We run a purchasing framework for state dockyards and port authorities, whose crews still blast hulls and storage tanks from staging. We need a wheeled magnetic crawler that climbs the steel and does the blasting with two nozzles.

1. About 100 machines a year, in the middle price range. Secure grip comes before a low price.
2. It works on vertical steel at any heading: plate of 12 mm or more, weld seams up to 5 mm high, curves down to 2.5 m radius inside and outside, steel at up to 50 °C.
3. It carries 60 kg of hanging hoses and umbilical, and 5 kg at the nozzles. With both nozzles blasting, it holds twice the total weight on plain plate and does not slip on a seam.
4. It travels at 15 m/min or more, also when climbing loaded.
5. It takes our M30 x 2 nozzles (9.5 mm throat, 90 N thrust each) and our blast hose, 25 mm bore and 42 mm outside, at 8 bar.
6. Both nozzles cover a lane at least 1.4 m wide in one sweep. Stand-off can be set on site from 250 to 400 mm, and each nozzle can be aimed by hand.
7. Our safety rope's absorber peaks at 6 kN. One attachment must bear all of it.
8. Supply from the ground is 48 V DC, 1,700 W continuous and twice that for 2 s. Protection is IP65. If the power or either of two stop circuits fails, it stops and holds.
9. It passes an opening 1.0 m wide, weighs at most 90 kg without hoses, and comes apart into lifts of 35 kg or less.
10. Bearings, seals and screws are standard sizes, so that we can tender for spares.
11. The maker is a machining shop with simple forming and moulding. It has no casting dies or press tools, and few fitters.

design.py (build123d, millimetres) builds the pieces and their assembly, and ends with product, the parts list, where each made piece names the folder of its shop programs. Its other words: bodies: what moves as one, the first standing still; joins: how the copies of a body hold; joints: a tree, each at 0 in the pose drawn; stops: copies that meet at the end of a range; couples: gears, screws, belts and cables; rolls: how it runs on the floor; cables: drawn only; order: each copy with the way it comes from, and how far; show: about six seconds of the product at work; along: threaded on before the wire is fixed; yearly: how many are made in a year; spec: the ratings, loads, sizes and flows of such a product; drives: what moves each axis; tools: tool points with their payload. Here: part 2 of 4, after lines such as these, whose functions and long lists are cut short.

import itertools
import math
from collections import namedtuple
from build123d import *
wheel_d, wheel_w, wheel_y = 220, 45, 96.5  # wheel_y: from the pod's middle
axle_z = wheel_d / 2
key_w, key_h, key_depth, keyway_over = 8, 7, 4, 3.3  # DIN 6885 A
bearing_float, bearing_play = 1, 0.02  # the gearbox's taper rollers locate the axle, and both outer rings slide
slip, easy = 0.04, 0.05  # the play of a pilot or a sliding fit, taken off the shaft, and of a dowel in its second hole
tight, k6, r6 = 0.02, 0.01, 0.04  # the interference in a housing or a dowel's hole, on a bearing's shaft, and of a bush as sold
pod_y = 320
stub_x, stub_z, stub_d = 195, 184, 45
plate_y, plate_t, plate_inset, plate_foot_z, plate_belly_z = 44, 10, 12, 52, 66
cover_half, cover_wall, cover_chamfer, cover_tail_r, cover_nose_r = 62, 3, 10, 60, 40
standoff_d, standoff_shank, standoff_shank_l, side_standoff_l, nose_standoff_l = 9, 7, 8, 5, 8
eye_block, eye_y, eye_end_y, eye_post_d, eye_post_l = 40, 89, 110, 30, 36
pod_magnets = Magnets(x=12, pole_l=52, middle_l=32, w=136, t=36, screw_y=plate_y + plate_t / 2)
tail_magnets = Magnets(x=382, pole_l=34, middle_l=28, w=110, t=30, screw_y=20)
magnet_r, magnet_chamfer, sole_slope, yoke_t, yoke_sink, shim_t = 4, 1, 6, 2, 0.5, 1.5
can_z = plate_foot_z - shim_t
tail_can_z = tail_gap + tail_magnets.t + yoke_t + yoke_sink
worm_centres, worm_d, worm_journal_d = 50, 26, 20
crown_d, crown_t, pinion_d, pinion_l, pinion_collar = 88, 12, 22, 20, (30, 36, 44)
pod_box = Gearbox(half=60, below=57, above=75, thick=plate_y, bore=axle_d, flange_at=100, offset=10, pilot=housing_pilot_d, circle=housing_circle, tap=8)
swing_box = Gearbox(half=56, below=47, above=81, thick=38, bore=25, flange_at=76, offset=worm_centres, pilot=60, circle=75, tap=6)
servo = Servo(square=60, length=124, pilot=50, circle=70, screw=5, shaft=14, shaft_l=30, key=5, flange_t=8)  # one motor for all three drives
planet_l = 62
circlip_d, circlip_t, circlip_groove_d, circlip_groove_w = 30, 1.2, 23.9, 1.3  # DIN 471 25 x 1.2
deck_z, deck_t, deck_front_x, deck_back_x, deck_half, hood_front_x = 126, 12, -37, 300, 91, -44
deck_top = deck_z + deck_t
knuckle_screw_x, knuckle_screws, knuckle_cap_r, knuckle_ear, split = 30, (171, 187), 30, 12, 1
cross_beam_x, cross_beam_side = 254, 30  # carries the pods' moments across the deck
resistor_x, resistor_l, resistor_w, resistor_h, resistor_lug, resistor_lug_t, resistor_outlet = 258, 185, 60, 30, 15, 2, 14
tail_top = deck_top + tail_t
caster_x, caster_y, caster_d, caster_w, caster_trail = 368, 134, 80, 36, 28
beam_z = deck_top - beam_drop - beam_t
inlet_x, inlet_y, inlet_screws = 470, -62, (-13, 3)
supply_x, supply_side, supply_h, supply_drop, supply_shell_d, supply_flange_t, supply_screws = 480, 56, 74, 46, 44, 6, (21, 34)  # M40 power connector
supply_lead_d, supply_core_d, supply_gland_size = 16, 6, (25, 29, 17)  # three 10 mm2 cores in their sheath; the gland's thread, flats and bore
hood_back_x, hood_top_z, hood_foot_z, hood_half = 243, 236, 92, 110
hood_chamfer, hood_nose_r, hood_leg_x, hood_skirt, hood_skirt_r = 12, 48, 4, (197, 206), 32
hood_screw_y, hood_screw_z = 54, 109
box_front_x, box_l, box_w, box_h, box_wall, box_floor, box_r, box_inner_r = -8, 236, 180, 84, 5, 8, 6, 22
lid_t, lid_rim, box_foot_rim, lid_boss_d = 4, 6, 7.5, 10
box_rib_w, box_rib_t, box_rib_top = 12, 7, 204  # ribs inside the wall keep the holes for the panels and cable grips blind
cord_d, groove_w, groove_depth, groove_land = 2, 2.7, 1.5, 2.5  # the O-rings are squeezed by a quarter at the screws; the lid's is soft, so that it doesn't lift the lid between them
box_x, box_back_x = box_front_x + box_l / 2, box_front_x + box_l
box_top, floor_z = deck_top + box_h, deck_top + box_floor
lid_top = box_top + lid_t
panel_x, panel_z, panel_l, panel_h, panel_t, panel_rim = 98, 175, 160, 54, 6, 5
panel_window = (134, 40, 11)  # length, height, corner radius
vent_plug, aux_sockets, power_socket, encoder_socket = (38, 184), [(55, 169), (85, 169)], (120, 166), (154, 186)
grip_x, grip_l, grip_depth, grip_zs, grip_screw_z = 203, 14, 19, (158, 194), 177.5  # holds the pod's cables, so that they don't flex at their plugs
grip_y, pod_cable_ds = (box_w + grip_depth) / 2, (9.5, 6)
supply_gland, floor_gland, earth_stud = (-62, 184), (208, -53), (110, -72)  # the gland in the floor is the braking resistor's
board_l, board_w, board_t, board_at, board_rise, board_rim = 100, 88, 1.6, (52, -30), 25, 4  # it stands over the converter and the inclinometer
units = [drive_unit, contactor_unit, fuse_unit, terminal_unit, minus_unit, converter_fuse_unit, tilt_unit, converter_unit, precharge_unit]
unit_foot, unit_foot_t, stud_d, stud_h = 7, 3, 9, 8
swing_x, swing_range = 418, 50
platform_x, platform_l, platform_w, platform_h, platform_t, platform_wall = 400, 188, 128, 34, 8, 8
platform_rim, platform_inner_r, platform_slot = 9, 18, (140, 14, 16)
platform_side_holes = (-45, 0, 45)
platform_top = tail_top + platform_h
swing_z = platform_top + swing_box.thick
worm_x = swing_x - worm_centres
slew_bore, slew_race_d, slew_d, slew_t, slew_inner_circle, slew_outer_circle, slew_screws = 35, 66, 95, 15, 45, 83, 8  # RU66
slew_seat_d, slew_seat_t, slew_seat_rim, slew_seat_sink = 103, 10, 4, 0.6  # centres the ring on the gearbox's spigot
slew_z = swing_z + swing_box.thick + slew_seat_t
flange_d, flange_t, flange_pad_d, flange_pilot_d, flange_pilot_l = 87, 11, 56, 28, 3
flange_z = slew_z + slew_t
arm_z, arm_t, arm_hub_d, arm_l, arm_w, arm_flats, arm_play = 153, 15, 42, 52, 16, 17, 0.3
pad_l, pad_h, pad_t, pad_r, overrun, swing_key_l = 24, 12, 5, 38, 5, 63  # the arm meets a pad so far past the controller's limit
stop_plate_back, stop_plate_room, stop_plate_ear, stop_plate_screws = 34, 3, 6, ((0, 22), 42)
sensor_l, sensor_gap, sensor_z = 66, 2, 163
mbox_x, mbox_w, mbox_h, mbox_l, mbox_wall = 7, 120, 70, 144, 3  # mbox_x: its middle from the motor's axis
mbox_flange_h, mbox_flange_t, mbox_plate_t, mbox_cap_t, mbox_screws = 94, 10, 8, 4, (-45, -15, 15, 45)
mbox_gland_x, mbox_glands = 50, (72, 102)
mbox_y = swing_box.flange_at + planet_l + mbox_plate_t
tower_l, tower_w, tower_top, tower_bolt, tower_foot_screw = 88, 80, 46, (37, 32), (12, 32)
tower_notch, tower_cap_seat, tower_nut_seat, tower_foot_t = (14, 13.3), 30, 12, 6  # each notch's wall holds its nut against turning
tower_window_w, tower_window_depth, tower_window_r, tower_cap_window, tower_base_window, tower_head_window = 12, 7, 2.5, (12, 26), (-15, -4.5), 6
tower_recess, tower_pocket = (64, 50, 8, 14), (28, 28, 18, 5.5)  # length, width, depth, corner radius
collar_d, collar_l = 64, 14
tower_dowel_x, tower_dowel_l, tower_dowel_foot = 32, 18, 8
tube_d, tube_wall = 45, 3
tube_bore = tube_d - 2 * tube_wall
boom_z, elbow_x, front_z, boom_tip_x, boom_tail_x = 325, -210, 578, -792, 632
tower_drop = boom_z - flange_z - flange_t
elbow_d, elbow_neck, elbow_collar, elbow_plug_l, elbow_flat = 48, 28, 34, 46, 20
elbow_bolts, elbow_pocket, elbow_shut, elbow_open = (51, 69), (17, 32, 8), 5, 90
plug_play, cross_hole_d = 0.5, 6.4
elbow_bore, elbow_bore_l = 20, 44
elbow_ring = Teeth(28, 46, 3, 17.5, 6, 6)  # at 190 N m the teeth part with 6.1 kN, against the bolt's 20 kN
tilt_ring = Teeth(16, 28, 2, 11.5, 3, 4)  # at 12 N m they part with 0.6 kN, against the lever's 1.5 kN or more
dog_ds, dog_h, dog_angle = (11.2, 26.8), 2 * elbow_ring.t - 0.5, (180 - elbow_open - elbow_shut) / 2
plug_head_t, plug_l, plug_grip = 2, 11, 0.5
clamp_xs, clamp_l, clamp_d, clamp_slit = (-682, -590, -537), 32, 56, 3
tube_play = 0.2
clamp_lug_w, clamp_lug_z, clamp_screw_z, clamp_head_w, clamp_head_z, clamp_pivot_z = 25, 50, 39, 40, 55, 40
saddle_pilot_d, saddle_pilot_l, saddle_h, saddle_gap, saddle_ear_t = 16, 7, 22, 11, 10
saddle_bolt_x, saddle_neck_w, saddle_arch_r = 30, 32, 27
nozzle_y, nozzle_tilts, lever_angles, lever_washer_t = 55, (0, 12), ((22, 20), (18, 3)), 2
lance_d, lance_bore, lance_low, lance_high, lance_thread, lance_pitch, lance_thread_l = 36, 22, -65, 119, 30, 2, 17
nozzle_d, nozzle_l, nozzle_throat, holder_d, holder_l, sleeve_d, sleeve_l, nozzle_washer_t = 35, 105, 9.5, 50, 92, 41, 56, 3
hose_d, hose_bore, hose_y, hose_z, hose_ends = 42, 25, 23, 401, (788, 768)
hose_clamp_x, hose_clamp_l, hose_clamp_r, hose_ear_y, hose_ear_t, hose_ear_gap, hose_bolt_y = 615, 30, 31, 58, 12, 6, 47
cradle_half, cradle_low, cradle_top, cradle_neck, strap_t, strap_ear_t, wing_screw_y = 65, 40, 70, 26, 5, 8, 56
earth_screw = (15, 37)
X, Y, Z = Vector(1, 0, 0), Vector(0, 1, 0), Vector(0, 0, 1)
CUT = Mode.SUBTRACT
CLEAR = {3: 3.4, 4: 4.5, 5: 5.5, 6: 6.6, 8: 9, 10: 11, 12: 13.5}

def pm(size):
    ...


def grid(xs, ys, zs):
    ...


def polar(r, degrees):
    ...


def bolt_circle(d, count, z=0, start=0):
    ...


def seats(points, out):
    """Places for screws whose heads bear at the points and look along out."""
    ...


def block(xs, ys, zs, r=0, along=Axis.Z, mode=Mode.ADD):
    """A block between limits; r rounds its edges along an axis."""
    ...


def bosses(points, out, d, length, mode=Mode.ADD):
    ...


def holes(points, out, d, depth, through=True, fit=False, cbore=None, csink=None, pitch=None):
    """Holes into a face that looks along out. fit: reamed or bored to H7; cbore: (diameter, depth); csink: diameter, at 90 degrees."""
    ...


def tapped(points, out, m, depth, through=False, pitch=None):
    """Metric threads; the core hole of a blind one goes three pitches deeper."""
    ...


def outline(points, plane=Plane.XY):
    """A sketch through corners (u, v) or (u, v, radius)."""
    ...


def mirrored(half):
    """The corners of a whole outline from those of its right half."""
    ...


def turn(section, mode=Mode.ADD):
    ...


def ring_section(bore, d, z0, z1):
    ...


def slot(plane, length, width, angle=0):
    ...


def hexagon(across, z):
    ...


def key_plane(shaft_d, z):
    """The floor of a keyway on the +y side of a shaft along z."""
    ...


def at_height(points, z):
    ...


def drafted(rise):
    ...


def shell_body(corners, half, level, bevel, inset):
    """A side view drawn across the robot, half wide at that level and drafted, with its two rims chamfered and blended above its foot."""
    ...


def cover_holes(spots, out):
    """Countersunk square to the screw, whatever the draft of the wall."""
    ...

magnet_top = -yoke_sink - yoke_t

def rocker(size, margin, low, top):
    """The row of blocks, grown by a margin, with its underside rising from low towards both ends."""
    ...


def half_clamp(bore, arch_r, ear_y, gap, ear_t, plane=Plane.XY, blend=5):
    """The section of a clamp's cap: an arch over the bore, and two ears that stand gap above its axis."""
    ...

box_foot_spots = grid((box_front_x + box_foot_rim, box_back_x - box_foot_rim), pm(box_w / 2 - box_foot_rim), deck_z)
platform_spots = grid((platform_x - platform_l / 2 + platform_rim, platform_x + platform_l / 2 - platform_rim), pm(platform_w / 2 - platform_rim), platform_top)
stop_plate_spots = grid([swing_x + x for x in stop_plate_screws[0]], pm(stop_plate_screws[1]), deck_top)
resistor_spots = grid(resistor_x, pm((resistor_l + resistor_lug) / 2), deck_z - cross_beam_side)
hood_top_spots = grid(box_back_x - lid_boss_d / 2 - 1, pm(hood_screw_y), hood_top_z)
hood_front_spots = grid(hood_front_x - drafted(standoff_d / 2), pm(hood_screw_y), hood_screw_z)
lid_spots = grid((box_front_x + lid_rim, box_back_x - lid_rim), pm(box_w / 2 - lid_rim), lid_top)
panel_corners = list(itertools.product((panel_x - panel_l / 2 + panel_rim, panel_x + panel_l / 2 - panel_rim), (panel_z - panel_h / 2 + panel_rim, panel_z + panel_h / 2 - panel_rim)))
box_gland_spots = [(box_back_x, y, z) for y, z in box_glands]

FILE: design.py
supply_gland_spot, floor_gland_spot = (box_back_x, *supply_gland), (*floor_gland, deck_top)
wall_screws = [*panel_corners, (grip_x, grip_screw_z)]
box_room = (box_l - 2 * box_wall, box_w - 2 * box_wall, box_inner_r)
LID_SEAT = Plane((box_x, 0, box_top))
PANEL_SEATS = [Plane((panel_x, side * box_w / 2, panel_z), x_dir=X, z_dir=Y * side) for side in (-1, 1)]
board_holes = grid(pm(board_l / 2 - board_rim), pm(board_w / 2 - board_rim), 0)
board_spots = [(board_at[0] + x, board_at[1] + y, floor_z) for x, y, _ in board_holes]
unit_spots = [tuple(Vector(*spot, floor_z + unit_foot_t) + polar(end * (unit.l + unit_foot) / 2, unit.angle)) for unit in units for spot in unit.spots for end in (-1, 1)]


def rounded(plane, opening, margin=0):
    """An opening (length, width, corner radius), grown all round."""
    with BuildSketch(plane) as sketch:
        RectangleRounded(opening[0] + 2 * margin, opening[1] + 2 * margin, opening[2] + margin)
    return sketch.sketch


def sealed_opening(plane, opening, depth):
    """The opening, and round it the groove for its O-ring."""
    extrude(rounded(plane, opening), -depth, mode=CUT)
    extrude(rounded(plane, opening, groove_land + groove_w / 2) - rounded(plane, opening, groove_land - groove_w / 2), -groove_depth, mode=CUT)


enclosure_taps = [(at_height(lid_spots, box_top), Z, 5, 13, False), (at_height(box_foot_spots, deck_top), -Z, 6, 15, False), (at_height(unit_spots + board_spots, floor_z), Z, 3, 5.5, False),
                  ([(*earth_stud, floor_z)], Z, 4, 5.4, False), (box_gland_spots, X, 16, box_wall + 1, True, 1.5), ([supply_gland_spot], X, supply_gland_size[0], box_wall + 4, True, 1.5),
                  ([floor_gland_spot], -Z, 16, box_floor, True, 1.5), *[([(x, side * box_w / 2, z) for x, z in wall_screws], Y * side, 4, 7.5, False) for side in (-1, 1)]]
lid_taps = (at_height(hood_top_spots, hood_top_z - cover_wall), Z, 4, 7, False)


def make_enclosure():
    """A stock die-cast box, which its maker drills and taps to order; its draft is left off"""
    with BuildPart() as box:
        block((box_front_x, box_back_x), pm(box_w / 2), (deck_top, box_top), r=box_r)
        sealed_opening(LID_SEAT, box_room, box_h - box_floor)
        for x, side in itertools.product(sorted({x for x, _ in wall_screws}), (-1, 1)):
            block((x - box_rib_w / 2, x + box_rib_w / 2), (side * box_room[1] / 2, side * (box_room[1] / 2 - box_rib_t)), (floor_z, box_rib_top))
        for seat in PANEL_SEATS:
            sealed_opening(seat, panel_window, box_wall)
        for group in enclosure_taps:
            tapped(*group)
    return box.part


def make_lid():
    with BuildPart() as lid:
        block((box_front_x, box_back_x), pm(box_w / 2), (lid_top - lid_t, lid_top), r=box_r)
        bosses(at_height(hood_top_spots, lid_top), Z, lid_boss_d, hood_top_z - cover_wall - lid_top)
        holes(lid_spots, Z, CLEAR[5], lid_t)
        tapped(*lid_taps)
    return lid.part


def make_connector_panel():
    """Lies flat: its y is the robot's z. Threaded right through, it serves on either side."""
    with BuildPart() as panel:
        block((panel_x - panel_l / 2, panel_x + panel_l / 2), (panel_z - panel_h / 2, panel_z + panel_h / 2), (0, panel_t), r=4)
        holes([(x, z, panel_t) for x, z in panel_corners], Z, CLEAR[4], panel_t)
        tapped([(x, z, panel_t) for x, z in [*aux_sockets, power_socket]], Z, 20, panel_t, through=True, pitch=1.5)
        tapped([(*encoder_socket, panel_t)], Z, 16, panel_t, through=True, pitch=1.5)
        tapped([(*vent_plug, panel_t)], Z, 12, panel_t, through=True, pitch=1.5)
    return panel.part


def hood_shell(inset=0):
    low, back, front = hood_foot_z - 10, hood_back_x + 30 - inset, hood_front_x + inset - drafted(standoff_d / 2)
    corners = [(front - drafted(hood_screw_z - low), low), (back + drafted(hood_top_z - low), low), (back, hood_top_z - inset, hood_nose_r / 2 - inset),
               (front + drafted(hood_top_z - inset - hood_screw_z), hood_top_z - inset, hood_nose_r - inset)]
    return shell_body(corners, hood_half, hood_skirt[0], hood_chamfer, inset)


def make_control_cover():
    low, back, outer, inner = hood_foot_z - 11, hood_back_x + 40, hood_shell(), hood_shell(cover_wall)
    with BuildPart() as cover:
        add(outer)
        add(inner, mode=CUT)
        extrude(outline([(hood_front_x - 9, low), (hood_front_x - 9, hood_foot_z), (hood_leg_x, hood_foot_z), (hood_leg_x, hood_skirt[0], hood_skirt_r),
                         (hood_back_x, hood_skirt[1]), (hood_back_x, hood_top_z + 1), (back, hood_top_z + 1), (back, low)], Plane.XZ), 2 * hood_half, both=True, mode=CUT)
        cover_holes(hood_top_spots, Z)
        cover_holes(hood_front_spots, -X)
    return cover.part


def make_controller_board():
    with BuildPart() as board:
        block(pm(board_l / 2), pm(board_w / 2), (0, board_t))
        holes(at_height(board_holes, board_t), Z, 3.2, board_t)
    return board.part


# ================================================================ swing drive
gearbox_foot_spots = [(swing_x + x, y, z) for x, y, z in bolt_circle(swing_box.circle, 4, platform_top - platform_t, 45)]


def make_platform():
    front, back, (slot_l, slot_w, slot_z) = platform_x - platform_l / 2, platform_x + platform_l / 2, platform_slot
    with BuildPart() as platform:
        block((front, back), pm(platform_w / 2), (tail_top, platform_top), r=4)
        block((front + platform_wall + 2, back - platform_wall - 2), pm(platform_w / 2 - platform_wall), (tail_top, platform_top - platform_t), r=platform_inner_r, mode=CUT)
        extrude(slot(Plane((platform_x, 0, tail_top + slot_z), x_dir=X, z_dir=Y), slot_l, slot_w), platform_w, both=True, mode=CUT)
        holes([(swing_x, 0, platform_top)], Z, swing_box.pilot, platform_t, fit=True)
        holes(platform_spots, Z, CLEAR[8], platform_h)
        holes(at_height(gearbox_foot_spots, platform_top), Z, CLEAR[6], platform_t)
        for side in (-1, 1):  # for cable clips
            tapped(grid([platform_x + x for x in platform_side_holes], side * platform_w / 2, platform_top - platform_t / 2 - 1), Y * side, 4, 8)
        tapped([(front, 0, sensor_z)], -X, 12, platform_wall + 2, through=True, pitch=1)  # home sensor
    return platform.part


# z = 0 is the gearbox's top face
slew_seat_section = [(swing_box.pilot / 2, 0, 0.5), (slew_seat_d / 2, 0, 0.5), (slew_seat_d / 2, slew_seat_t + slew_seat_rim, 0.5), ((slew_d + bearing_play) / 2, slew_seat_t + slew_seat_rim, 0.5),
                     ((slew_d + bearing_play) / 2, slew_seat_t), (slew_race_d / 2 + 1, slew_seat_t), (slew_race_d / 2 + 1, slew_seat_t - 0.5), (swing_box.pilot / 2, slew_seat_t - 0.5)]
slew_seat_spots = bolt_circle(swing_box.circle, 4, slew_seat_t, 45)


def make_slewing_seat():
    with BuildPart() as seat:
        turn(slew_seat_section)
        holes(slew_seat_spots, Z, CLEAR[6], slew_seat_t, csink=13.5 + 2 * slew_seat_sink)
        tapped(bolt_circle(slew_outer_circle, slew_screws, slew_seat_t, 22.5), Z, 4, slew_seat_t, through=True)
    return seat.part


# z = 0 is the top of the slewing ring
arm_top = arm_z + arm_t - flange_z
shaft_end = arm_top - arm_t + 0.5
swing_shaft_section = [(0, shaft_end), ((swing_box.bore - slip) / 2, shaft_end, 0.5), ((swing_box.bore - slip) / 2, 1 - slew_t),
                       ((slew_bore - slip) / 2, 1 - slew_t, 1), ((slew_bore - slip) / 2, 0), (flange_pad_d / 2, 0), (flange_pad_d / 2, 1), (flange_d / 2, 1, 0.5), (flange_d / 2, flange_t, 0.5),
                       ((flange_pilot_d - slip) / 2, flange_t), ((flange_pilot_d - slip) / 2, flange_t + flange_pilot_l, 0.5), (0, flange_t + flange_pilot_l)]
slew_inner_spots, slew_sink = bolt_circle(slew_inner_circle, slew_screws, flange_t, 22.5), 5
tower_foot_spots = grid(pm(tower_foot_screw[0]), pm(tower_foot_screw[1]), tower_foot_t - tower_drop)


def make_swing_shaft():
    with BuildPart() as shaft:
        turn(swing_shaft_section)
        extrude(slot(key_plane(swing_box.bore, swing_z - flange_z), swing_key_l, key_w), key_h, mode=CUT)
        for side in (-1, 1):
            block(pm(swing_box.bore), (side * arm_flats / 2, side * swing_box.bore), (shaft_end, arm_top), mode=CUT)
        holes(slew_inner_spots, Z, CLEAR[4], flange_t, cbore=(8, slew_sink))
        tapped(at_height(tower_foot_spots, flange_t), Z, 6, flange_t - 1, through=True)
        holes([(tower_dowel_x, 0, flange_t)], Z, 8 + easy, flange_t - 1, fit=True)
        tapped([(0, 0, shaft_end)], -Z, 8, 17)
    return shaft.part


def make_stop_arm():
    with BuildPart() as arm:
        with BuildSketch() as plan:
            Circle(arm_hub_d / 2)
            Rectangle(arm_l, arm_w, align=(Align.MAX, Align.CENTER))
            fillet(plan.vertices(), 3)
            with BuildSketch(mode=CUT):
                Circle((swing_box.bore + arm_play) / 2)
                Rectangle(arm_hub_d, arm_flats + arm_play, mode=Mode.INTERSECT)
        extrude(amount=arm_t)
    return arm.part


def pad_seat(side):
    """The stop plate's face: x runs out along the arm at the end of its overrun, and z looks at the arm."""
    along = (-X).rotate(Axis.Z, -side * (swing_range + overrun))
    facing = Z.cross(along) * side
    return Plane(facing * -(arm_w / 2 + pad_t), x_dir=along, z_dir=facing)


def make_stop_plate():
    root, tip, ear = (pad_seat(1).from_local_coords(point) for point in ((0, 0, 0), (arm_l, 0, 0), (arm_l, 0, -stop_plate_ear)))
    half = [(root.X, root.Y), (tip.X, tip.Y, 2), (ear.X, ear.Y, 2), (stop_plate_back, ear.Y, 10)]
    with BuildPart() as plate:
        extrude(outline(half + [(x, -y, *r) for x, y, *r in half[::-1]]), arm_t)
        bosses([(0, 0, 0)], Z, arm_hub_d + 2 * stop_plate_room, arm_t, CUT)
        tapped([(x - swing_x, y, arm_t) for x, y, _ in stop_plate_spots], Z, 8, arm_t, through=True)
    return plate.part


# ---- the motor's box (y along the motor's axis, from the box's front face)
mbox_xs = (mbox_x - mbox_w / 2, mbox_x + mbox_w / 2)
mbox_flange_w = (mbox_flange_h - mbox_h) / 2
mbox_flange_zs = pm((mbox_h + mbox_flange_w) / 2)
mbox_pattern = list(itertools.product([mbox_x + x for x in mbox_screws], mbox_flange_zs))
mbox_gland_spots = grid(mbox_gland_x, mbox_glands, -mbox_h / 2)


def make_motor_box():
    with BuildPart() as box:
        block(mbox_xs, (0, mbox_l), pm(mbox_h / 2))
        block((mbox_xs[0] + mbox_wall, mbox_xs[1] - mbox_wall), (0, mbox_l), pm(mbox_h / 2 - mbox_wall), mode=CUT)
        holes(mbox_gland_spots, -Z, 16.5, mbox_wall)
    return box.part


def make_motor_box_flange():
    with BuildPart() as flange:
        block(mbox_xs, pm(mbox_flange_t / 2), pm(mbox_flange_w / 2))
        tapped(grid([mbox_x + x for x in mbox_screws], mbox_flange_t / 2, 0), Y, 5, mbox_flange_t, through=True)
    return flange.part


def mbox_lid(t):
    """Lies flat: its y is the robot's z."""
    block((mbox_xs[0] - 3, mbox_xs[1] + 3), pm(mbox_flange_h / 2), (0, t), r=4)
    holes([(x, z, t) for x, z in mbox_pattern], Z, CLEAR[5], t)


def make_motor_plate():
    with BuildPart() as plate:
        mbox_lid(mbox_plate_t)
        holes([(0, 0, mbox_plate_t)], Z, servo.pilot, mbox_plate_t, fit=True)
        holes(bolt_circle(servo.circle, 4, mbox_plate_t, 45), Z, CLEAR[5], mbox_plate_t)
    return plate.part


def make_motor_box_cap():
    with BuildPart() as cap:
        mbox_lid(mbox_cap_t)
    return cap.part


# ================================================================ boom (x along the tube, from its axis)
tower_base_windows = [tower_base_window, (tower_foot_t - tower_drop, tower_foot_t - tower_drop + tower_head_window)]  # the foot screws' heads show in the lower ones


def tower_half(way, height, seat, windows):
    """Half of the tower, above or below the tube, with notches for the clamp bolts and windows in its sides."""
    block(pm(tower_l / 2), pm(tower_w / 2), (way * split / 2, way * height))
    bosses([(-tower_l / 2, 0, 0)], X, tube_d, tower_l, CUT)
    for end, side in itertools.product((-1, 1), repeat=2):
        block((end * (tower_l / 2 - tower_notch[0]), end * tower_l), (side * (tower_w / 2 - tower_notch[1]), side * tower_w), (way * seat, way * height), r=5.5, mode=CUT)
        x = end * tower_foot_screw[0]
        for window in windows:
            block((x - tower_window_w / 2, x + tower_window_w / 2), (side * (tower_w / 2 - tower_window_depth), side * tower_w), window, r=tower_window_r, along=Axis.Y, mode=CUT)
    holes(grid(pm(tower_bolt[0]), pm(tower_bolt[1]), way * seat), Z * way, CLEAR[6], seat - split / 2)


def make_tower_base():
    with BuildPart() as base:
        tower_half(-1, tower_drop, tower_nut_seat, tower_base_windows)
        holes(at_height(tower_foot_spots, -split / 2), Z, CLEAR[6], tower_drop - split / 2, cbore=(11, tower_drop - tower_foot_t - split / 2))
        holes([(0, 0, -tower_drop)], -Z, flange_pilot_d, flange_pilot_l + 1, through=False, fit=True)
        holes([(tower_dowel_x, 0, -tower_drop)], -Z, 8 - tight, tower_drop - tube_d / 2 + 1, fit=True)  # one dowel drives the tower and keeps the cranked boom upright
    return base.part


def make_tower_cap():
    with BuildPart() as cap:
        tower_half(1, tower_top, tower_cap_seat, [tower_cap_window])
        for length, width, depth, r in (tower_recess, tower_pocket):
            block(pm(length / 2), pm(width / 2), (tower_top - depth, tower_top), r=r, mode=CUT)
    return cap.part


collar_section = [(tube_d / 2 + tube_play, 0, 0.5), (collar_d / 2, 0, 1), (collar_d / 2, collar_l, 1), (tube_d / 2 + tube_play, collar_l, 0.5)]


def make_boom_collar():
    with BuildPart() as collar:
        turn(collar_section)
        tapped([(0, -collar_d / 2, collar_l / 2)], -Y, 6, (collar_d - tube_d) / 2 + 1, through=True)
    return collar.part


def boom_tube(length, elbows, dowels=()):
    """Along z from the collar of its first elbow."""
    with BuildPart() as tube:
        turn(ring_section(tube_bore, tube_d, 0, length))
        places = [z - elbow_collar for z in elbow_bolts]
        holes(grid(tube_d / 2, 0, places + [length - z for z in places if elbows == 2]), X, cross_hole_d, tube_d)
        for z in dowels:
            holes([(-tube_d / 2, 0, z)], -X, 8.1, tube_wall + 1)
    return tube.part


lower_tube_l, riser_l, front_tube_l = boom_tail_x - elbow_x - elbow_collar, front_z - boom_z - 2 * elbow_collar, elbow_x - elbow_collar - boom_tip_x


def make_lower_tube():
    return boom_tube(lower_tube_l, 1, [swing_x + tower_dowel_x - elbow_x - elbow_collar])


def make_riser_tube():
    return boom_tube(riser_l, 2)


def make_front_tube():
    return boom_tube(front_tube_l, 1)


elbow_end = elbow_collar + elbow_plug_l
elbow_section = [(0, -elbow_d / 2), (elbow_d / 2, -elbow_d / 2), (elbow_d / 2, elbow_collar, 0.5), ((tube_bore - plug_play) / 2, elbow_collar),
                 ((tube_bore - plug_play) / 2, elbow_end, 1), (elbow_bore / 2, elbow_end), (elbow_bore / 2, elbow_end - elbow_bore_l), (0, elbow_end - elbow_bore_l)]
elbow_seat, elbow_face = elbow_flat - elbow_pocket[2], elbow_ring.t


def make_elbow_knuckle():
    """The hinge is the y axis and the plug points along z; the mate's plug lies towards +x."""
    r, (pocket_w, pocket_l, _) = elbow_d / 2, elbow_pocket
    with BuildPart() as knuckle:
        turn(elbow_section)
        with BuildSketch(Plane.XZ):
            with Locations((0, -r)):
                Rectangle(3 * r, 2 * r)
            Circle(r, mode=CUT)
        extrude(amount=r, both=True, mode=CUT)
        block(pm(r), (-elbow_face, r), (-r, elbow_neck), mode=CUT)
        block(pm(r), (-r, -elbow_flat), (-r, elbow_neck), mode=CUT)
        block(pm(pocket_w / 2), (-r, -elbow_seat), (-10, pocket_l - 10), r=4.5, along=Axis.Y, mode=CUT)  # holds the nut against turning
        for end in (-1, 1):  # the dogs, which meet the mate's at both ends of the range
            revolve(outline([(end * u, v) for u, v in ring_section(*dog_ds, -elbow_face, dog_h - elbow_face)]), Axis.Y, dog_angle)
        holes([(0, -elbow_face, 0)], Y, 10.2, elbow_seat - elbow_face)
        holes(grid(pm(elbow_ring.pin_r), -elbow_face, 0), Y, elbow_ring.pin_d - tight, elbow_ring.pin_l + 1, through=False, fit=True)
        holes(grid(tube_bore / 2, 0, elbow_bolts), X, cross_hole_d, tube_bore)
    return knuckle.part


def make_cross_clamp():
    with BuildPart() as clamp:
        with BuildSketch(Plane.YZ) as section:
            Circle(clamp_d / 2)
            Rectangle(clamp_head_w, clamp_head_z, align=(Align.CENTER, Align.MIN))
            Rectangle(clamp_lug_w, clamp_lug_z, align=(Align.CENTER, Align.MAX))
            fillet([v for v in section.vertices() if abs(math.hypot(v.X, v.Y) - clamp_d / 2) < 0.01], 5.5)
            Circle((tube_d + tube_play) / 2, mode=CUT)
            Rectangle(clamp_slit, clamp_lug_z, align=(Align.CENTER, Align.MAX), mode=CUT)
        extrude(amount=clamp_l / 2, both=True)
        extrude(outline(mirrored([(clamp_l / 2, -clamp_lug_z, 10), (clamp_l / 2, clamp_head_z, 10)]), Plane.XZ), clamp_d, both=True, mode=Mode.INTERSECT)
        holes([(0, clamp_head_w / 2, clamp_pivot_z)], Y, 8.5, clamp_head_w, cbore=(saddle_pilot_d, saddle_pilot_l - 2 * tilt_ring.t + 1))
        holes(grid(pm(tilt_ring.pin_r), clamp_head_w / 2, clamp_pivot_z), Y, tilt_ring.pin_d - tight, tilt_ring.pin_l + 1, through=False, fit=True)
        holes([(0, -clamp_lug_w / 2, -clamp_screw_z)], -Y, CLEAR[8], (clamp_lug_w - clamp_slit) / 2)
        tapped([(0, clamp_lug_w / 2, -clamp_screw_z)], Y, 8, (clamp_lug_w - clamp_slit) / 2, through=True)
    return clamp.part


# ---- round the lance (z along it, y away from the front tube)
saddle_back = nozzle_y - clamp_head_w / 2 - 2 * tilt_ring.t
saddle_half = saddle_bolt_x + saddle_h / 2 - 2
saddle_face = saddle_gap + saddle_ear_t


def saddle_ends():
    extrude(outline(mirrored([(saddle_half, -saddle_h / 2, 10), (saddle_half, saddle_h / 2, 10)]), Plane.XZ), nozzle_y, both=True, mode=Mode.INTERSECT)


def make_nozzle_saddle():
    with BuildPart() as saddle:
        extrude(outline(mirrored([(saddle_half, -saddle_gap), (saddle_half, -saddle_face), (saddle_neck_w / 2 + 5, -saddle_face, 5.5), (saddle_neck_w / 2, -saddle_back)])), saddle_h / 2, both=True)
        saddle_ends()
        bosses([(0, 0, -saddle_h)], Z, lance_d, 2 * saddle_h, CUT)
        bosses([(0, -saddle_back, 0)], -Y, saddle_pilot_d - 0.1, saddle_pilot_l)
        holes(grid(pm(saddle_bolt_x), -saddle_face, 0), -Y, CLEAR[6], saddle_ear_t)
        holes(grid(pm(tilt_ring.pin_r), -saddle_back, 0), -Y, tilt_ring.pin_d - tight, tilt_ring.pin_l + 1, through=False, fit=True)
        tapped([(0, -saddle_back - saddle_pilot_l, 0)], -Y, 8, saddle_back + saddle_pilot_l - lance_d / 2 + 1, through=True)
    return saddle.part


def make_saddle_cap():
    with BuildPart() as cap:
        extrude(half_clamp(lance_d, saddle_arch_r, saddle_half, saddle_gap, saddle_ear_t, blend=5.5), saddle_h / 2, both=True)
        saddle_ends()
        holes(grid(pm(saddle_bolt_x), saddle_face, 0), Y, CLEAR[6], saddle_ear_t)
    return cap.part


def lance_end(z, way):
    root = lance_thread / 2 - 0.7 * lance_pitch
    return [(lance_d / 2, z, 0.5), (root, z), (root, z + way * 3), (lance_thread / 2, z + way * 3), (lance_thread / 2, z + way * lance_thread_l, 1.4), (lance_bore / 2, z + way * lance_thread_l)]


lance_section = lance_end(lance_low, -1)[::-1] + lance_end(lance_high, 1)


def make_lance():
    with BuildPart() as lance:
        turn(lance_section)
    return lance.part


# ---- at the boom's tail (x along the tube, from its axis)
hose_rise, strap_gap = hose_z - boom_z, 2
tail_bolt_spots = grid(0, pm(hose_bolt_y), -hose_ear_gap - hose_ear_t)
wing_spots = grid(0, pm(wing_screw_y), hose_rise + strap_gap + strap_ear_t)
earth_spots = grid(-hose_clamp_l / 2, pm(earth_screw[0]), earth_screw[1])


def make_hose_cradle():
    ear_top = hose_ear_gap + hose_ear_t
    with BuildPart() as cradle:
        extrude(outline(mirrored([(hose_ear_y, hose_ear_gap, 2), (hose_ear_y, ear_top, 2), (cradle_neck, ear_top, 6.5), (cradle_neck, cradle_low, 6.5), (cradle_half - 14, cradle_low + 2, 6),
                                  (cradle_half, cradle_low + 14, 6), (cradle_half, cradle_top, 2)]), Plane.YZ), hose_clamp_l / 2, both=True)
        bosses([(-hose_clamp_l, 0, 0)], X, tube_d, 2 * hose_clamp_l, CUT)
        bosses(grid(-hose_clamp_l, pm(hose_y), hose_rise), X, hose_d - 0.6, 2 * hose_clamp_l, CUT)
        tapped(at_height(tail_bolt_spots, hose_ear_gap), -Z, 6, hose_ear_t, through=True)
        tapped(at_height(wing_spots, cradle_top), Z, 6, 13)
        tapped(earth_spots, -X, 6, 14)  # studs for the hoses' bonds and the site's earth lead
    return cradle.part


def make_cradle_cap():
    with BuildPart() as cap:
        extrude(half_clamp(tube_d, hose_clamp_r, hose_ear_y, hose_ear_gap, hose_ear_t, Plane((0, 0, 0), x_dir=Y, z_dir=-X), 6.5), hose_clamp_l / 2, both=True)
        holes(tail_bolt_spots, -Z, CLEAR[6], hose_ear_t)
    return cap.part


def make_hose_strap():
    low, arch = hose_rise + strap_gap, hose_d / 2 + strap_t
    with BuildPart() as strap:
        with BuildSketch(Plane.YZ) as section:
            with Locations(*grid(pm(hose_y), hose_rise, 0)):
                Circle(arch)
            with Locations((0, low)):
                Rectangle(2 * cradle_half, strap_ear_t, align=(Align.CENTER, Align.MIN))
                Rectangle(2 * hose_y, 2 * strap_ear_t, align=(Align.CENTER, Align.MIN))
                Rectangle(2 * cradle_half, 2 * arch, align=(Align.CENTER, Align.MIN), mode=Mode.INTERSECT)
            fillet([v for v in section.vertices() if v.Y > low + 1 and abs(v.X) < cradle_half - 1], 4.5)
            with Locations(*grid(pm(hose_y), hose_rise, 0)):
                Circle(hose_d / 2 - 0.3, mode=CUT)
        extrude(amount=hose_clamp_l / 2, both=True)
        holes(wing_spots, Z, CLEAR[6], strap_ear_t)
    return strap.part


# ================================================================ bought units
def gearbox_taps(box):
    """The tapped holes for the motor and in the two output faces: (points, out, thread, depth, through)."""
    motor = [(box.flange_at, box.offset + u, v) for u, v, _ in bolt_circle(servo.circle, 4, start=45)]
    return [(motor, X, servo.screw, 14, True), *[(bolt_circle(box.circle, 4, end * box.thick, 45), Z * end, box.tap, 14, False) for end in (-1, 1)]]


def gearbox_case(box):
    """A right-angle gearbox's ribbed case: z is its output, and the input lies along x above it, with the motor's flange at +x."""
    body, flange_x = box.thick - 3, box.flange_at
    block(pm(box.half), (-box.below, box.above), pm(body), r=6)
    for end in (-1, 1):
        block((end * (box.half - 7), end * flange_x), (10 - box.below, box.above - 10), pm(body - 13), r=4, along=Axis.X, mode=CUT)
        bosses([(0, 0, end * body)], Z * end, min(2 * box.below, 100), 3)
        for y in range(56, box.above - 5, 8):  # cooling ribs
            block(pm(box.half - 20), (y, y + 4), (end * (body - 4), end * box.thick), mode=CUT)
    for y, way in ((box.above, 1), (-box.below, -1)):
        block(pm(box.half - 10), (y - way * 5, y + way), pm(body - 13), r=4, along=Axis.Y, mode=CUT)
        bosses(grid(pm(box.half - 22), y, pm(body - 6)), Y * -way, 6.5, 6, CUT)
    block(pm(24), (box.above - 6, box.above - 3), pm(12))  # rating plate
    bosses([(7 - box.half, box.offset, 0)], -X, 34, 4)  # the input's end cap
    bosses(grid(-box.half, (20 - box.below, box.above - 26), pm(body - 6)), X, 6.5, 6, CUT)
    bosses(grid(-box.half, (box.above - box.below) / 2, pm(body - 6)), X, 4, 6, CUT)
    bosses(grid(pm(box.half - 9), (9 - box.below, box.above - 9), -box.thick), Z, 7, 2 * box.thick, CUT)
    bosses([(box.half - 8, box.offset, 0)], X, 50, flange_x - box.half)
    block((flange_x - 14, flange_x), (box.offset - servo.square / 2, box.offset + servo.square / 2), pm(servo.square / 2), r=6, along=Axis.X)
    bosses([(flange_x, box.offset, 0)], -X, servo.pilot, 3.5, CUT)
    for end in (-1, 1):
        bosses([(0, 0, end * box.thick)], Z * end, box.pilot - slip, 2)
    for group in gearbox_taps(box):
        tapped(*group)
    bosses([(0, 0, -box.half)], Z, box.bore + 10.1, 2 * box.half, CUT)

def make_pod_gearbox():
    with BuildPart() as case:
        gearbox_case(pod_box)
        block((pod_box.half - 8, pod_box.flange_at - 20), (pod_box.offset - 44, pod_box.offset + 44), pm(plate_y - 8), r=14, along=Axis.X)  # holds the two helical stages
        bosses([(0, 0, pinion_d / 2)], Z, crown_d + 4, crown_t + 2, CUT)
        bosses([(crown_d / 2 - pinion_l - 0.1, pod_box.offset, 0)], X, servo.shaft + 9.1, pod_box.flange_at, CUT)
        bosses([(pod_box.flange_at - pinion_collar[2] - 0.1, pod_box.offset, 0)], X, pinion_collar[0] + 0.1, pinion_collar[2] - pinion_collar[1] + 0.2, CUT)
    return case.part


def make_swing_gearbox():
    with BuildPart() as case:
        gearbox_case(swing_box)
        bosses([(swing_box.half - 12, worm_centres + 8, swing_box.thick - 3)], Z, 11, 4)  # oil plug
        bosses([(3 - swing_box.half, worm_centres, 0)], -X, 18, 3)  # oil sight glass
        bosses(grid(-swing_box.half, (-5, 38, 70), pm(swing_box.thick - 9)), X, 4, 4, CUT)  # core holes along the rims
        bosses(grid((9 - swing_box.half, 0, swing_box.half - 9), swing_box.above, pm(swing_box.thick - 9)), -Y, 5, 3, CUT)
        bosses([(0, 0, -12.5)], Z, 2 * worm_centres - worm_d + 4, 25, CUT)
        bosses([(-22.1, worm_centres, 0)], X, worm_d + 4, 44.2, CUT)
        bosses([(-42.1, worm_centres, 0)], X, worm_journal_d + 0.1, 80, CUT)
        bosses([(29.9, worm_centres, 0)], X, servo.shaft + 9.1, swing_box.flange_at, CUT)
    return case.part


def make_gear_wheel(box, half_length, d, z0, z1):
    """A gearbox's last wheel on its hollow shaft, with the keyway at +y; its teeth are left off"""
    with BuildPart() as wheel:
        turn(ring_section(box.bore + 0.03, box.bore + 10, -half_length, half_length))
        turn(ring_section(box.bore + 8, d, z0, z1))
        block(pm(key_w / 2), (0, box.bore / 2 + keyway_over), pm(half_length), mode=CUT)
    return wheel.part


def keyed_socket(servo, z):
    """A bore for the servo's shaft, which comes along +z with its flange at z."""
    bosses([(0, 0, z)], Z, servo.shaft + 0.02, servo.shaft_l + 1, CUT)
    block(pm(servo.key / 2), (0, servo.shaft / 2 + 2.8), (z, z + servo.shaft_l), mode=CUT)


def keyed_shaft(servo, z):
    bosses([(0, 0, z)], Z, servo.shaft, servo.shaft_l)
    block(pm(servo.key / 2), (0, servo.shaft / 2 + 2.4), (z + 6, z + servo.shaft_l - 3))


def make_drive_pinion():
    """Along z from the motor's flange. The helical stages between the input and the hypoid pinion are left out"""
    start = pod_box.flange_at - crown_d / 2
    with BuildPart() as pinion:
        turn([(0, 4), (servo.shaft / 2 + 4.5, 4), (servo.shaft / 2 + 4.5, start), (pinion_d / 2, start), (pinion_d / 2 - 3, start + pinion_l), (0, start + pinion_l)])
        turn(ring_section(servo.shaft, *pinion_collar))
        keyed_socket(servo, 0)
    return pinion.part


def make_worm():
    """Along z from the planetary stage's flange."""
    middle = swing_box.flange_at
    with BuildPart() as worm:
        turn([(0, 4), (servo.shaft / 2 + 4.5, 4), (servo.shaft / 2 + 4.5, middle - 30), (worm_journal_d / 2, middle - 30), (worm_journal_d / 2, middle - 22), (worm_d / 2, middle - 22),
              (worm_d / 2, middle + 22), (worm_journal_d / 2, middle + 22), (worm_journal_d / 2, middle + 42), (0, middle + 42)])
        keyed_socket(servo, 0)
    return worm.part


def rotor_section(servo, play=0.0):
    """Shaft, magnet drum, brake disc and encoder disc."""
    steps = [(servo.shaft / 2 + 0.5, 0), (servo.square * 0.27, -0.12), (servo.shaft / 2, -0.58), (servo.square * 0.36, -0.7), (4, -0.73), (servo.square * 0.22, -0.9), (0, -0.92)]
    corners = [(0, 3), (steps[0][0] + play, 3)]
    for (r, _), (next_r, share) in zip(steps, steps[1:]):
        z = round(share * servo.length) + (play if next_r > r else -play)
        corners += [(r + play, z), (next_r and next_r + play, z)]
    return corners


def make_servo_case(servo):
    """Stator, brake and encoder in their case; the flange is at z = 0."""
    half = servo.square / 2
    with BuildPart() as case:
        block(pm(half), pm(half), (-servo.length, 0), r=6)
        bosses([(0, 0, 0)], Z, servo.pilot - slip, 3)
        for x, y, _ in bolt_circle(servo.circle, 4, start=45):
            room = servo.screw * 0.95
            block((x - math.copysign(room, x), 2 * x), (y - math.copysign(room, y), 2 * y), (-servo.length, -servo.flange_t), r=4, mode=CUT)
        holes(bolt_circle(servo.circle, 4, start=45), Z, CLEAR[servo.screw], servo.flange_t)
        turn(rotor_section(servo, 0.05), CUT)
    return case.part


def make_servo_rotor(servo):
    with BuildPart() as rotor:
        turn(rotor_section(servo))
        keyed_shaft(servo, 0)
    return rotor.part


planet_in = -planet_l - mbox_plate_t  # where the motor's flange lies; the planetary stage's own is at z = 0


def make_planet_case():
    half = servo.square / 2
    with BuildPart() as case:
        block(pm(half), pm(half), (-planet_l, 0), r=6)
        bosses([(0, 0, -planet_l - 3)], Z, servo.pilot - slip, planet_l + 6)
        holes(bolt_circle(servo.circle, 4, start=45), Z, CLEAR[5], planet_l)
        turn([(0, 3), (10.05, 3), (10.05, -11.9), (23, -11.9), (23, -33.1), (11.05, -33.1), (11.05, -35.9), (15, -35.9), (15, -44.1), (11.05, -44.1), (11.05, planet_in), (0, planet_in)], CUT)
    return case.part


def make_planet_carrier():
    with BuildPart() as carrier:
        turn([(0, 3), (10, 3), (10, -12), (22, -12), (22, -33), (5.5, -33), (5.5, -20), (0, -20)])
        keyed_shaft(servo, 0)
    return carrier.part


def make_planet_sun():
    with BuildPart() as sun:
        turn([(0, -21), (5, -21), (5, -34), (11, -34), (11, -36), (14, -36), (14, -44), (11, -44), (11, planet_in + 4), (0, planet_in + 4)])
        keyed_socket(servo, planet_in)
    return sun.part


def make_slew_outer():
    with BuildPart() as ring:
        turn(ring_section(slew_race_d + 0.06, slew_d, 0, slew_t))
        holes(bolt_circle(slew_outer_circle, slew_screws, slew_t, 22.5), Z, CLEAR[4], slew_t, cbore=(8, 4.4))
    return ring.part


def make_slew_inner():
    with BuildPart() as ring:
        turn(ring_section(slew_bore, slew_race_d, 0, slew_t))
        tapped(at_height(slew_inner_spots, slew_t), Z, 4, slew_t, through=True)
    return ring.part


def make_round(section):
    with BuildPart() as part:
        turn(section)
    return part.part


def make_tube_plug(d, bore):
    """Its head stands above z = 0, and its stem is squeezed in the tube."""
    return make_round([(0, -plug_l), (bore / 2 + plug_grip, -plug_l, 1.5), (bore / 2 + plug_grip, 0), (d / 2, 0), (d / 2, plug_head_t, 0.5), (0, plug_head_t)])


def make_cord(opening):
    """An O-ring, unsqueezed, on the floor of its groove; z = 0 is the face."""
    path = rounded(Plane.XY.offset(cord_d / 2 - groove_depth), opening, groove_land).wire()
    with BuildPart() as cord:
        with BuildSketch(Plane(path @ 0, z_dir=path % 0)):
            Circle(cord_d / 2)
        sweep(path=path)
    return cord.part


def make_stop_pad():
    with BuildPart() as pad:
        block((pad_r - pad_l / 2, pad_r + pad_l / 2), pm(pad_h / 2), (0, pad_t))
    return pad.part


def make_dowel(d, length):
    return make_round([(0, 0), (d / 2, 0, 0.6), (d / 2, length, 0.6), (0, length)])


def make_key(length):
    with BuildPart() as key:
        extrude(slot(Plane.XY, length, key_w), key_h)
    return key.part


def make_pole_magnet(size):
    """The rear one; turned round it has the front one's shape."""
    row = rocker(size, 0, magnet_top - size.t, magnet_top)
    with BuildPart() as magnet:
        add(row)
        block((-size.w, size.middle_l / 2), pm(size.w), pm(2 * size.t), mode=CUT)
        chamfer(magnet.faces().sort_by(Axis.Z)[0].edges(), magnet_chamfer)
    return magnet.part


def make_middle_magnet(size):
    with BuildPart() as magnet:
        block(pm(size.middle_l / 2), pm(size.w / 2), (magnet_top - size.t, magnet_top))
        chamfer(magnet.faces().sort_by(Axis.Z)[0].edges(), magnet_chamfer)
    return magnet.part


def make_circlip():
    lugs = [(*polar(circlip_groove_d / 2 + 2.4, angle), 0) for angle in pm(14)]
    with BuildPart() as clip:
        turn(ring_section(circlip_groove_d, circlip_d, 0, circlip_t))
        bosses(lugs, Z, 4.4, circlip_t)
        bosses(lugs, Z, 2, circlip_t, CUT)
        block((0, circlip_d), pm(1), (0, circlip_t), mode=CUT)
    return clip.part


def make_toothed_ring(size):
    """Its two pins point to -z; its teeth are left off"""
    with BuildPart() as ring:
        turn(ring_section(size.bore, size.d, 0, size.t))
        bosses(grid(pm(size.pin_r), 0, 0), -Z, size.pin_d, size.pin_l)
    return ring.part


def make_caster_race():
    with BuildPart() as race:
        turn([(0, 19), (8, 19, 1), (8, 0), (26, 0, 2), (26, -8), (10, -8), (10, -14.1), (15, -14.1), (15, -18), (0, -18)])
    return race.part


caster_drop = beam_z - caster_d / 2


def make_caster_fork():
    with BuildPart() as fork:
        turn(ring_section(20.1, 58, -14, -8.05))
        for y in pm(caster_w / 2 + 2.5):
            extrude(outline([(-14, -12), (14, -12), (caster_trail + 17, -caster_drop - 10, 9), (caster_trail - 9, -caster_drop - 10, 9)], Plane.XZ.offset(y)), 2, both=True)
        bosses([(caster_trail, -caster_w / 2 - 7, -caster_drop)], Y, 12, caster_w + 14)
    return fork.part


EYE_STEM = {10: 17, 12: 20.5}


def make_eye_bolt(m):
    with BuildPart() as eye:
        turn([(0, -EYE_STEM[m]), (m / 2, -EYE_STEM[m], 1), (m / 2, 0), (1.25 * m, 0), (1.25 * m, m / 2), (m - 1, m - 1), (0, m - 1)])
        with Locations((0, 0, 2 * m + 2)):
            Torus(1.75 * m, m / 2, rotation=(90, 0, 0))
    return eye.part


def make_lever(stud_l):
    with BuildPart() as lever:
        turn([(0, -stud_l), (4, -stud_l, 0.6), (4, 0), (6.5, 0), (6.5, 7), (8, 8), (8, 21, 2.5), (0, 21)])
        extrude(outline([(0, -6), (68, -5, 2), (68, 5, 2), (0, 6)], Plane.XY.offset(14)), 5)
        turn(ring_section(7, 8, 20, 21), CUT)  # the head of the handle's screw
        extrude(hexagon(3, 21), -2, mode=CUT)
    return lever.part


def make_wing_screw():
    with BuildPart() as screw:
        turn([(0, -25), (3, -25, 0.6), (3, 0), (6, 0), (6, 11, 2), (0, 11)])
        extrude(outline([(-4, 9), (4, 9), (20, 34, 3), (-20, 34, 3)], Plane.YZ), 1.5, both=True)
        extrude(outline([(0, 11, 2), (13, 30.5, 1), (-13, 30.5, 1)], Plane.YZ), 1.5, both=True, mode=CUT)
    return screw.part


washer_room = lance_thread_l + nozzle_washer_t - 0.5  # at the shoulder, each washer is squeezed by a sixth
nozzle_seat, holder_seat = lance_low - washer_room, lance_high + washer_room
nozzle_tip, hose_seat = lance_low - nozzle_l, holder_seat + 3
nozzle_section = [(8, nozzle_tip), (nozzle_d / 2, nozzle_tip, 2), (nozzle_d / 2, lance_low), (lance_thread / 2, lance_low), (lance_thread / 2, nozzle_seat),
                  (lance_bore / 2, nozzle_seat), (nozzle_throat / 2, nozzle_seat - 25), (nozzle_throat / 2, nozzle_seat - 35)]


def make_nozzle_holder():
    top = lance_high + holder_l
    with BuildPart() as holder:
        turn([(lance_thread / 2, lance_high), (hose_d / 2, lance_high), (holder_d / 2, lance_high + 18), (holder_d / 2, top, 1), (hose_d / 2 + 0.2, top), (hose_d / 2 + 0.2, hose_seat),
              (hose_bore / 2, hose_seat), (hose_bore / 2, holder_seat), (lance_thread / 2, holder_seat)])
        for side in (-1, 1):  # grip ribs
            extrude(outline([(side * (hose_d / 2 + 1), lance_high + 8), (side * (holder_d / 2 + 3), lance_high + 24), (side * (holder_d / 2 + 3), top - 1), (side * (hose_d / 2 + 1), top - 1)], Plane.XZ), 4, both=True)
    return holder.part


def make_unit(unit):
    """Switchgear with two feet; a contactor is round."""
    with BuildPart() as part:
        if unit.l == unit.w:
            bosses([(0, 0, 0)], Z, unit.w, unit.h)
        else:
            block(pm(unit.l / 2), pm(unit.w / 2), (0, unit.h), r=2)
        block(pm(unit.l / 2 + unit_foot), pm(min(unit.w / 2 - 2, 10)), (0, unit_foot_t), r=3)
        holes(grid(pm((unit.l + unit_foot) / 2), 0, unit_foot_t), Z, CLEAR[3], unit_foot_t)
        for x in unit.studs:
            bosses([(x, 0, unit.h)], Z, stud_d, stud_h)
    return part.part


def make_braking_resistor():
    """A ribbed extrusion along y, which hangs from z = 0 by a lug at each end."""
    with BuildPart() as resistor:
        block(pm(resistor_w / 2), pm(resistor_l / 2), (-resistor_h, 0), r=2, along=Axis.Y)
        for x in range(-24, 25, 8):
            block((x - 1.5, x + 1.5), pm(resistor_l), (-resistor_h, 3 - resistor_h), mode=CUT)
        block(pm(cross_beam_side / 2), pm(resistor_l / 2 + resistor_lug), (-resistor_lug_t, 0), r=3)
        holes([(0, y, -resistor_lug_t) for _, y, _ in resistor_spots], -Z, CLEAR[5], resistor_lug_t)
    return resistor.part


def make_socket(thread, d, height, bore):
    """A round socket that screws into a panel at z = 0."""
    with BuildPart() as socket:
        turn([(0, -7), (thread / 2, -7), (thread / 2, 0), (d / 2, 0), (d / 2, 2), (d / 2 - 1.5, 2), (d / 2 - 1.5, height), (bore / 2, height), (bore / 2, -4), (0, -4)])
    return socket.part


def make_angle_plug(size):
    top = size.axis + size.outlet / 2 + 1
    with BuildPart() as plug:
        turn([(0, -3), (size.thread / 2, -3), (size.thread / 2, 3), (size.d / 2, 3), (size.d / 2, top, 1), (0, top)])
        bosses([(0, 0, size.axis)], X, size.outlet, size.reach)
    return plug.part


def make_cable_grip():
    """y = 0 lies between its two faces."""
    with BuildPart() as grip:
        block(pm(grip_l / 2), pm(grip_depth / 2), grip_zs, r=3, along=Axis.X)
        for d, (_, z) in zip(pod_cable_ds, (power_socket, encoder_socket)):
            bosses([(-grip_l / 2, 0, z)], X, d, grip_l, CUT)
        holes([(0, grip_depth / 2, grip_screw_z)], Y, CLEAR[4], grip_depth)
    return grip.part


def make_inlet():
    """The socket for the umbilical's signals in its surface housing, which hangs from z = 0."""
    with BuildPart() as inlet:
        block(pm(20), pm(18), (-24, 0), r=4)
        bosses([(0, -18, -12)], -Y, 22, 24)
        bosses([(0, -42, -12)], Y, 16, 12, CUT)
        bosses([(-20, -8, -12)], -X, 16, 12)  # its gland
        holes(grid(inlet_screws, 10, 0), Z, CLEAR[5], 24)
    return inlet.part


supply_outlet = (0, -supply_side / 2 - 22, -supply_drop)


def make_supply_socket():
    """Hangs from z = 0, and faces the way that the umbilical hangs."""
    half = supply_side / 2
    with BuildPart() as socket:
        block(pm(half), pm(half), (-supply_h, 0), r=6)
        block(pm(half), pm(supply_screws[1] + 6), (-supply_flange_t, 0), r=4)
        bosses([(half, 0, -supply_drop)], X, supply_shell_d, 28)
        bosses([(half + 28, 0, -supply_drop)], -X, supply_shell_d - 7, 22, CUT)
        bosses([supply_outlet], Y, 32, 22)  # its M25 gland
        holes(grid(pm(supply_screws[0]), pm(supply_screws[1]), 0), Z, CLEAR[5], supply_flange_t)
    return socket.part


def make_vent_plug():
    with BuildPart() as vent:
        turn([(0, -7), (6, -7), (6, 0), (7, 0), (7, 7, 1.5), (0, 7)])
        extrude(hexagon(15, 0), 3.5)
    return vent.part


def make_gland(m, across, bore):
    with BuildPart() as gland:
        turn([(0, -8), (m / 2, -8), (m / 2, 0), (0.475 * m, 0), (0.475 * m, 5.5), (0.56 * across, 5.5), (0.56 * across, 25, 3), (0, 25)])
        extrude(hexagon(across, 0), 3.5)
        bosses([(0, 0, -8)], Z, bore, 33, CUT)
    return gland.part


def make_standoff(length):
    """Its shank is pressed in below z = 0."""
    return make_round([(2, -standoff_shank_l), (standoff_shank / 2, -standoff_shank_l, 0.4), (standoff_shank / 2, 0), (standoff_d / 2, 0), (standoff_d / 2, length), (2, length)])


def make_spacer():
    with BuildPart() as spacer:
        extrude(hexagon(5.5, 0), board_rise)
        bosses([(0, 0, 0)], -Z, 3, 5)
        tapped([(0, 0, board_rise)], Z, 3, 5.5)
    return spacer.part


# ================================================================ standard screws and nuts
SOCKET_HEAD = {3: (5.5, 2.5), 4: (7, 3), 5: (8.5, 4), 6: (10, 5), 8: (13, 6), 10: (16, 8)}


def make_screw(standard, m, length):
    head_d, key = SOCKET_HEAD.get(m, (0, 0))
    head, top = {"ISO4762": ([(head_d / 2, 0), (head_d / 2, m, m / 10)], m), "ISO7380": ([(0.95 * m, 0), (0.95 * m, 0.12 * m), (0.75 * m, 0.38 * m), (0.45 * m, 0.55 * m)], 0.55 * m),
                 "ISO10642": ([(1.12 * m, 0)], 0), "ISO4026": ([], 0), "ISO4017": ([], 0)}[standard]
    with BuildPart() as screw:
        turn([(0, -length), (m / 2, -length, 0.5), (m / 2, -0.62 * m if standard == "ISO10642" else 0), *head, (0, top)])
        if standard == "ISO4017":
            extrude(hexagon(1.5 * m, 0), 0.625 * m)
        else:
            extrude(hexagon(key if standard == "ISO4762" else m / 2, top), -0.4 * m, mode=CUT)
    return screw.part


def make_nut(m, across, height, with_insert=0):
    with BuildPart() as nut:
        extrude(hexagon(across, 0), height)
        if with_insert:
            bosses([(0, 0, height)], Z, 0.94 * across, with_insert - height)
        bosses([(0, 0, 0)], Z, m, max(height, with_insert), CUT)
    return nut.part


# ================================================================ places (left, at -y, before right)
SIDES = (-1, 1)
UPRIGHT = Location(Plane.XZ)  # stands a flat piece up: its y is the robot's z
OUTWARD = {-1: UPRIGHT, 1: Rot(0, 0, 180) * UPRIGHT}
PODS = [Pos(0, side * pod_y, 0) for side in SIDES]
AXLES = [pod * Pos(0, 0, axle_z) * UPRIGHT for pod in PODS]
HUBS = [pod * Pos(0, 0, axle_z) * OUTWARD[side] for pod in PODS for side in SIDES]
WHEELS = [pod * Pos(0, side * wheel_y, axle_z) * UPRIGHT for pod in PODS for side in SIDES]
STUBS = [Pos(stub_x, side * pod_y, stub_z) * OUTWARD[-side] for side in SIDES]
EYES = [Pos(stub_x, side * pod_y, stub_z) * OUTWARD[side] for side in SIDES]
EYE_POST = Location(Plane((0, eye_block / 2, eye_y), x_dir=X, z_dir=Y))
PINS = [Location(Plane((stub_x, side * pod_y, stub_z), x_dir=Y * side, z_dir=X)) for side in SIDES]
CANS = [pod * Pos(pod_magnets.x, 0, can_z) for pod in PODS]
TAIL_CAN = Pos(tail_magnets.x, 0, tail_can_z)
POLES = [Rot(0, 0, 180), Rot(0, 0, 0)]
SOCKETS = Pos(stub_x, 0, stub_z)
CAPS = [SOCKETS * Rot(0, 0, 90 - 90 * side) for side in SIDES]
CASTERS = [Pos(caster_x, side * caster_y, beam_z) for side in SIDES]
SWING_BOX = Pos(swing_x, 0, swing_z) * Rot(0, 0, 90)
DRIVE_SERVOS = [axle * Location(Plane((pod_box.flange_at, pod_box.offset, 0), x_dir=Z, z_dir=-X)) for axle in AXLES]
PLANET = SWING_BOX * Location(Plane((swing_box.flange_at, worm_centres, 0), x_dir=Z, z_dir=-X))
SWING_SERVO = PLANET * Pos(0, 0, planet_in)
MOTOR_BOX = Pos(worm_x, mbox_y, swing_z)
SLEW_SEAT = Pos(swing_x, 0, slew_z - slew_seat_t)
SLEW, SHAFT, TOWER, TAIL = Pos(swing_x, 0, slew_z), Pos(swing_x, 0, flange_z), Pos(swing_x, 0, boom_z), Pos(hose_clamp_x, 0, boom_z)
KNUCKLES = [Location(Plane((elbow_x, 0, z), x_dir=mate, z_dir=plug)) for z, mate, plug in ((boom_z, Z, X), (boom_z, X, Z), (front_z, -X, -Z), (front_z, -Z, -X))]
CLAMPS = [Pos(x, 0, front_z) * Rot(0, 0, 180 * (x == clamp_xs[-1])) for x in clamp_xs]
NOZZLES = [Pos(x, nozzle_y, front_z + clamp_pivot_z) * Rot(0, tilt, 0) for x, tilt in zip(clamp_xs, nozzle_tilts)]
PANEL_FACE = box_w / 2 + panel_t


def on(places, points, out):
    return [place * seat for place in places for seat in seats(points, out)]


def ring_seat(point, out):
    """A toothed ring's place, with its pins along x."""
    return Location(Plane(point, x_dir=X, z_dir=out))


def on_panels(spots):
    return [Location(Plane((x, side * PANEL_FACE, z), x_dir=X, z_dir=Y * side)) for side in SIDES for x, z in spots]


def on_floor(unit):
    return [Pos(x, y, floor_z) * Rot(0, 0, unit.angle) for x, y in unit.spots]


def lever_place(x, y, z, angle):
    return Location(Plane((x, y, front_z + z), x_dir=X.rotate(Axis.Y, angle), z_dir=-Y))


if __name__ == "__main__":
    cap_screw = {size: make_screw("ISO4762", *size) for size in ((3, 6), (3, 8), (4, 6), (4, 16), (4, 20), (5, 12), (5, 16), (5, 20), (5, 30), (5, 35), (5, 90), (6, 12), (6, 16), (6, 20), (6, 25), (6, 30), (6, 35),
                                                                  (6, 50), (6, 55), (8, 16), (8, 25), (8, 30), (8, 40), (8, 45), (10, 30), (10, 35), (10, 45), (10, 100))}
    button = {size: make_screw("ISO7380", *size) for size in ((4, 8), (4, 12), (4, 25), (5, 16), (6, 20))}
    cover_screw_m4, washer_m8, nut_m10 = make_screw("ISO10642", 4, 12), make_round(ring_section(8.4, 16, 0, 1.6)), make_nut(10, 16, 8.4)
    lock_nut = make_nut(6, 10, 5.2, 7)
    set_screw, gland, slew_in = make_screw("ISO4026", 6, 10), make_gland(16, 19, 10), at_height(slew_inner_spots, flange_t - slew_sink)
    clamp_rings = [clamp * ring_seat((0, clamp_head_w / 2, clamp_pivot_z), Y) for clamp in CLAMPS]

    def each(piece, places):
        return [place * piece for place in places]
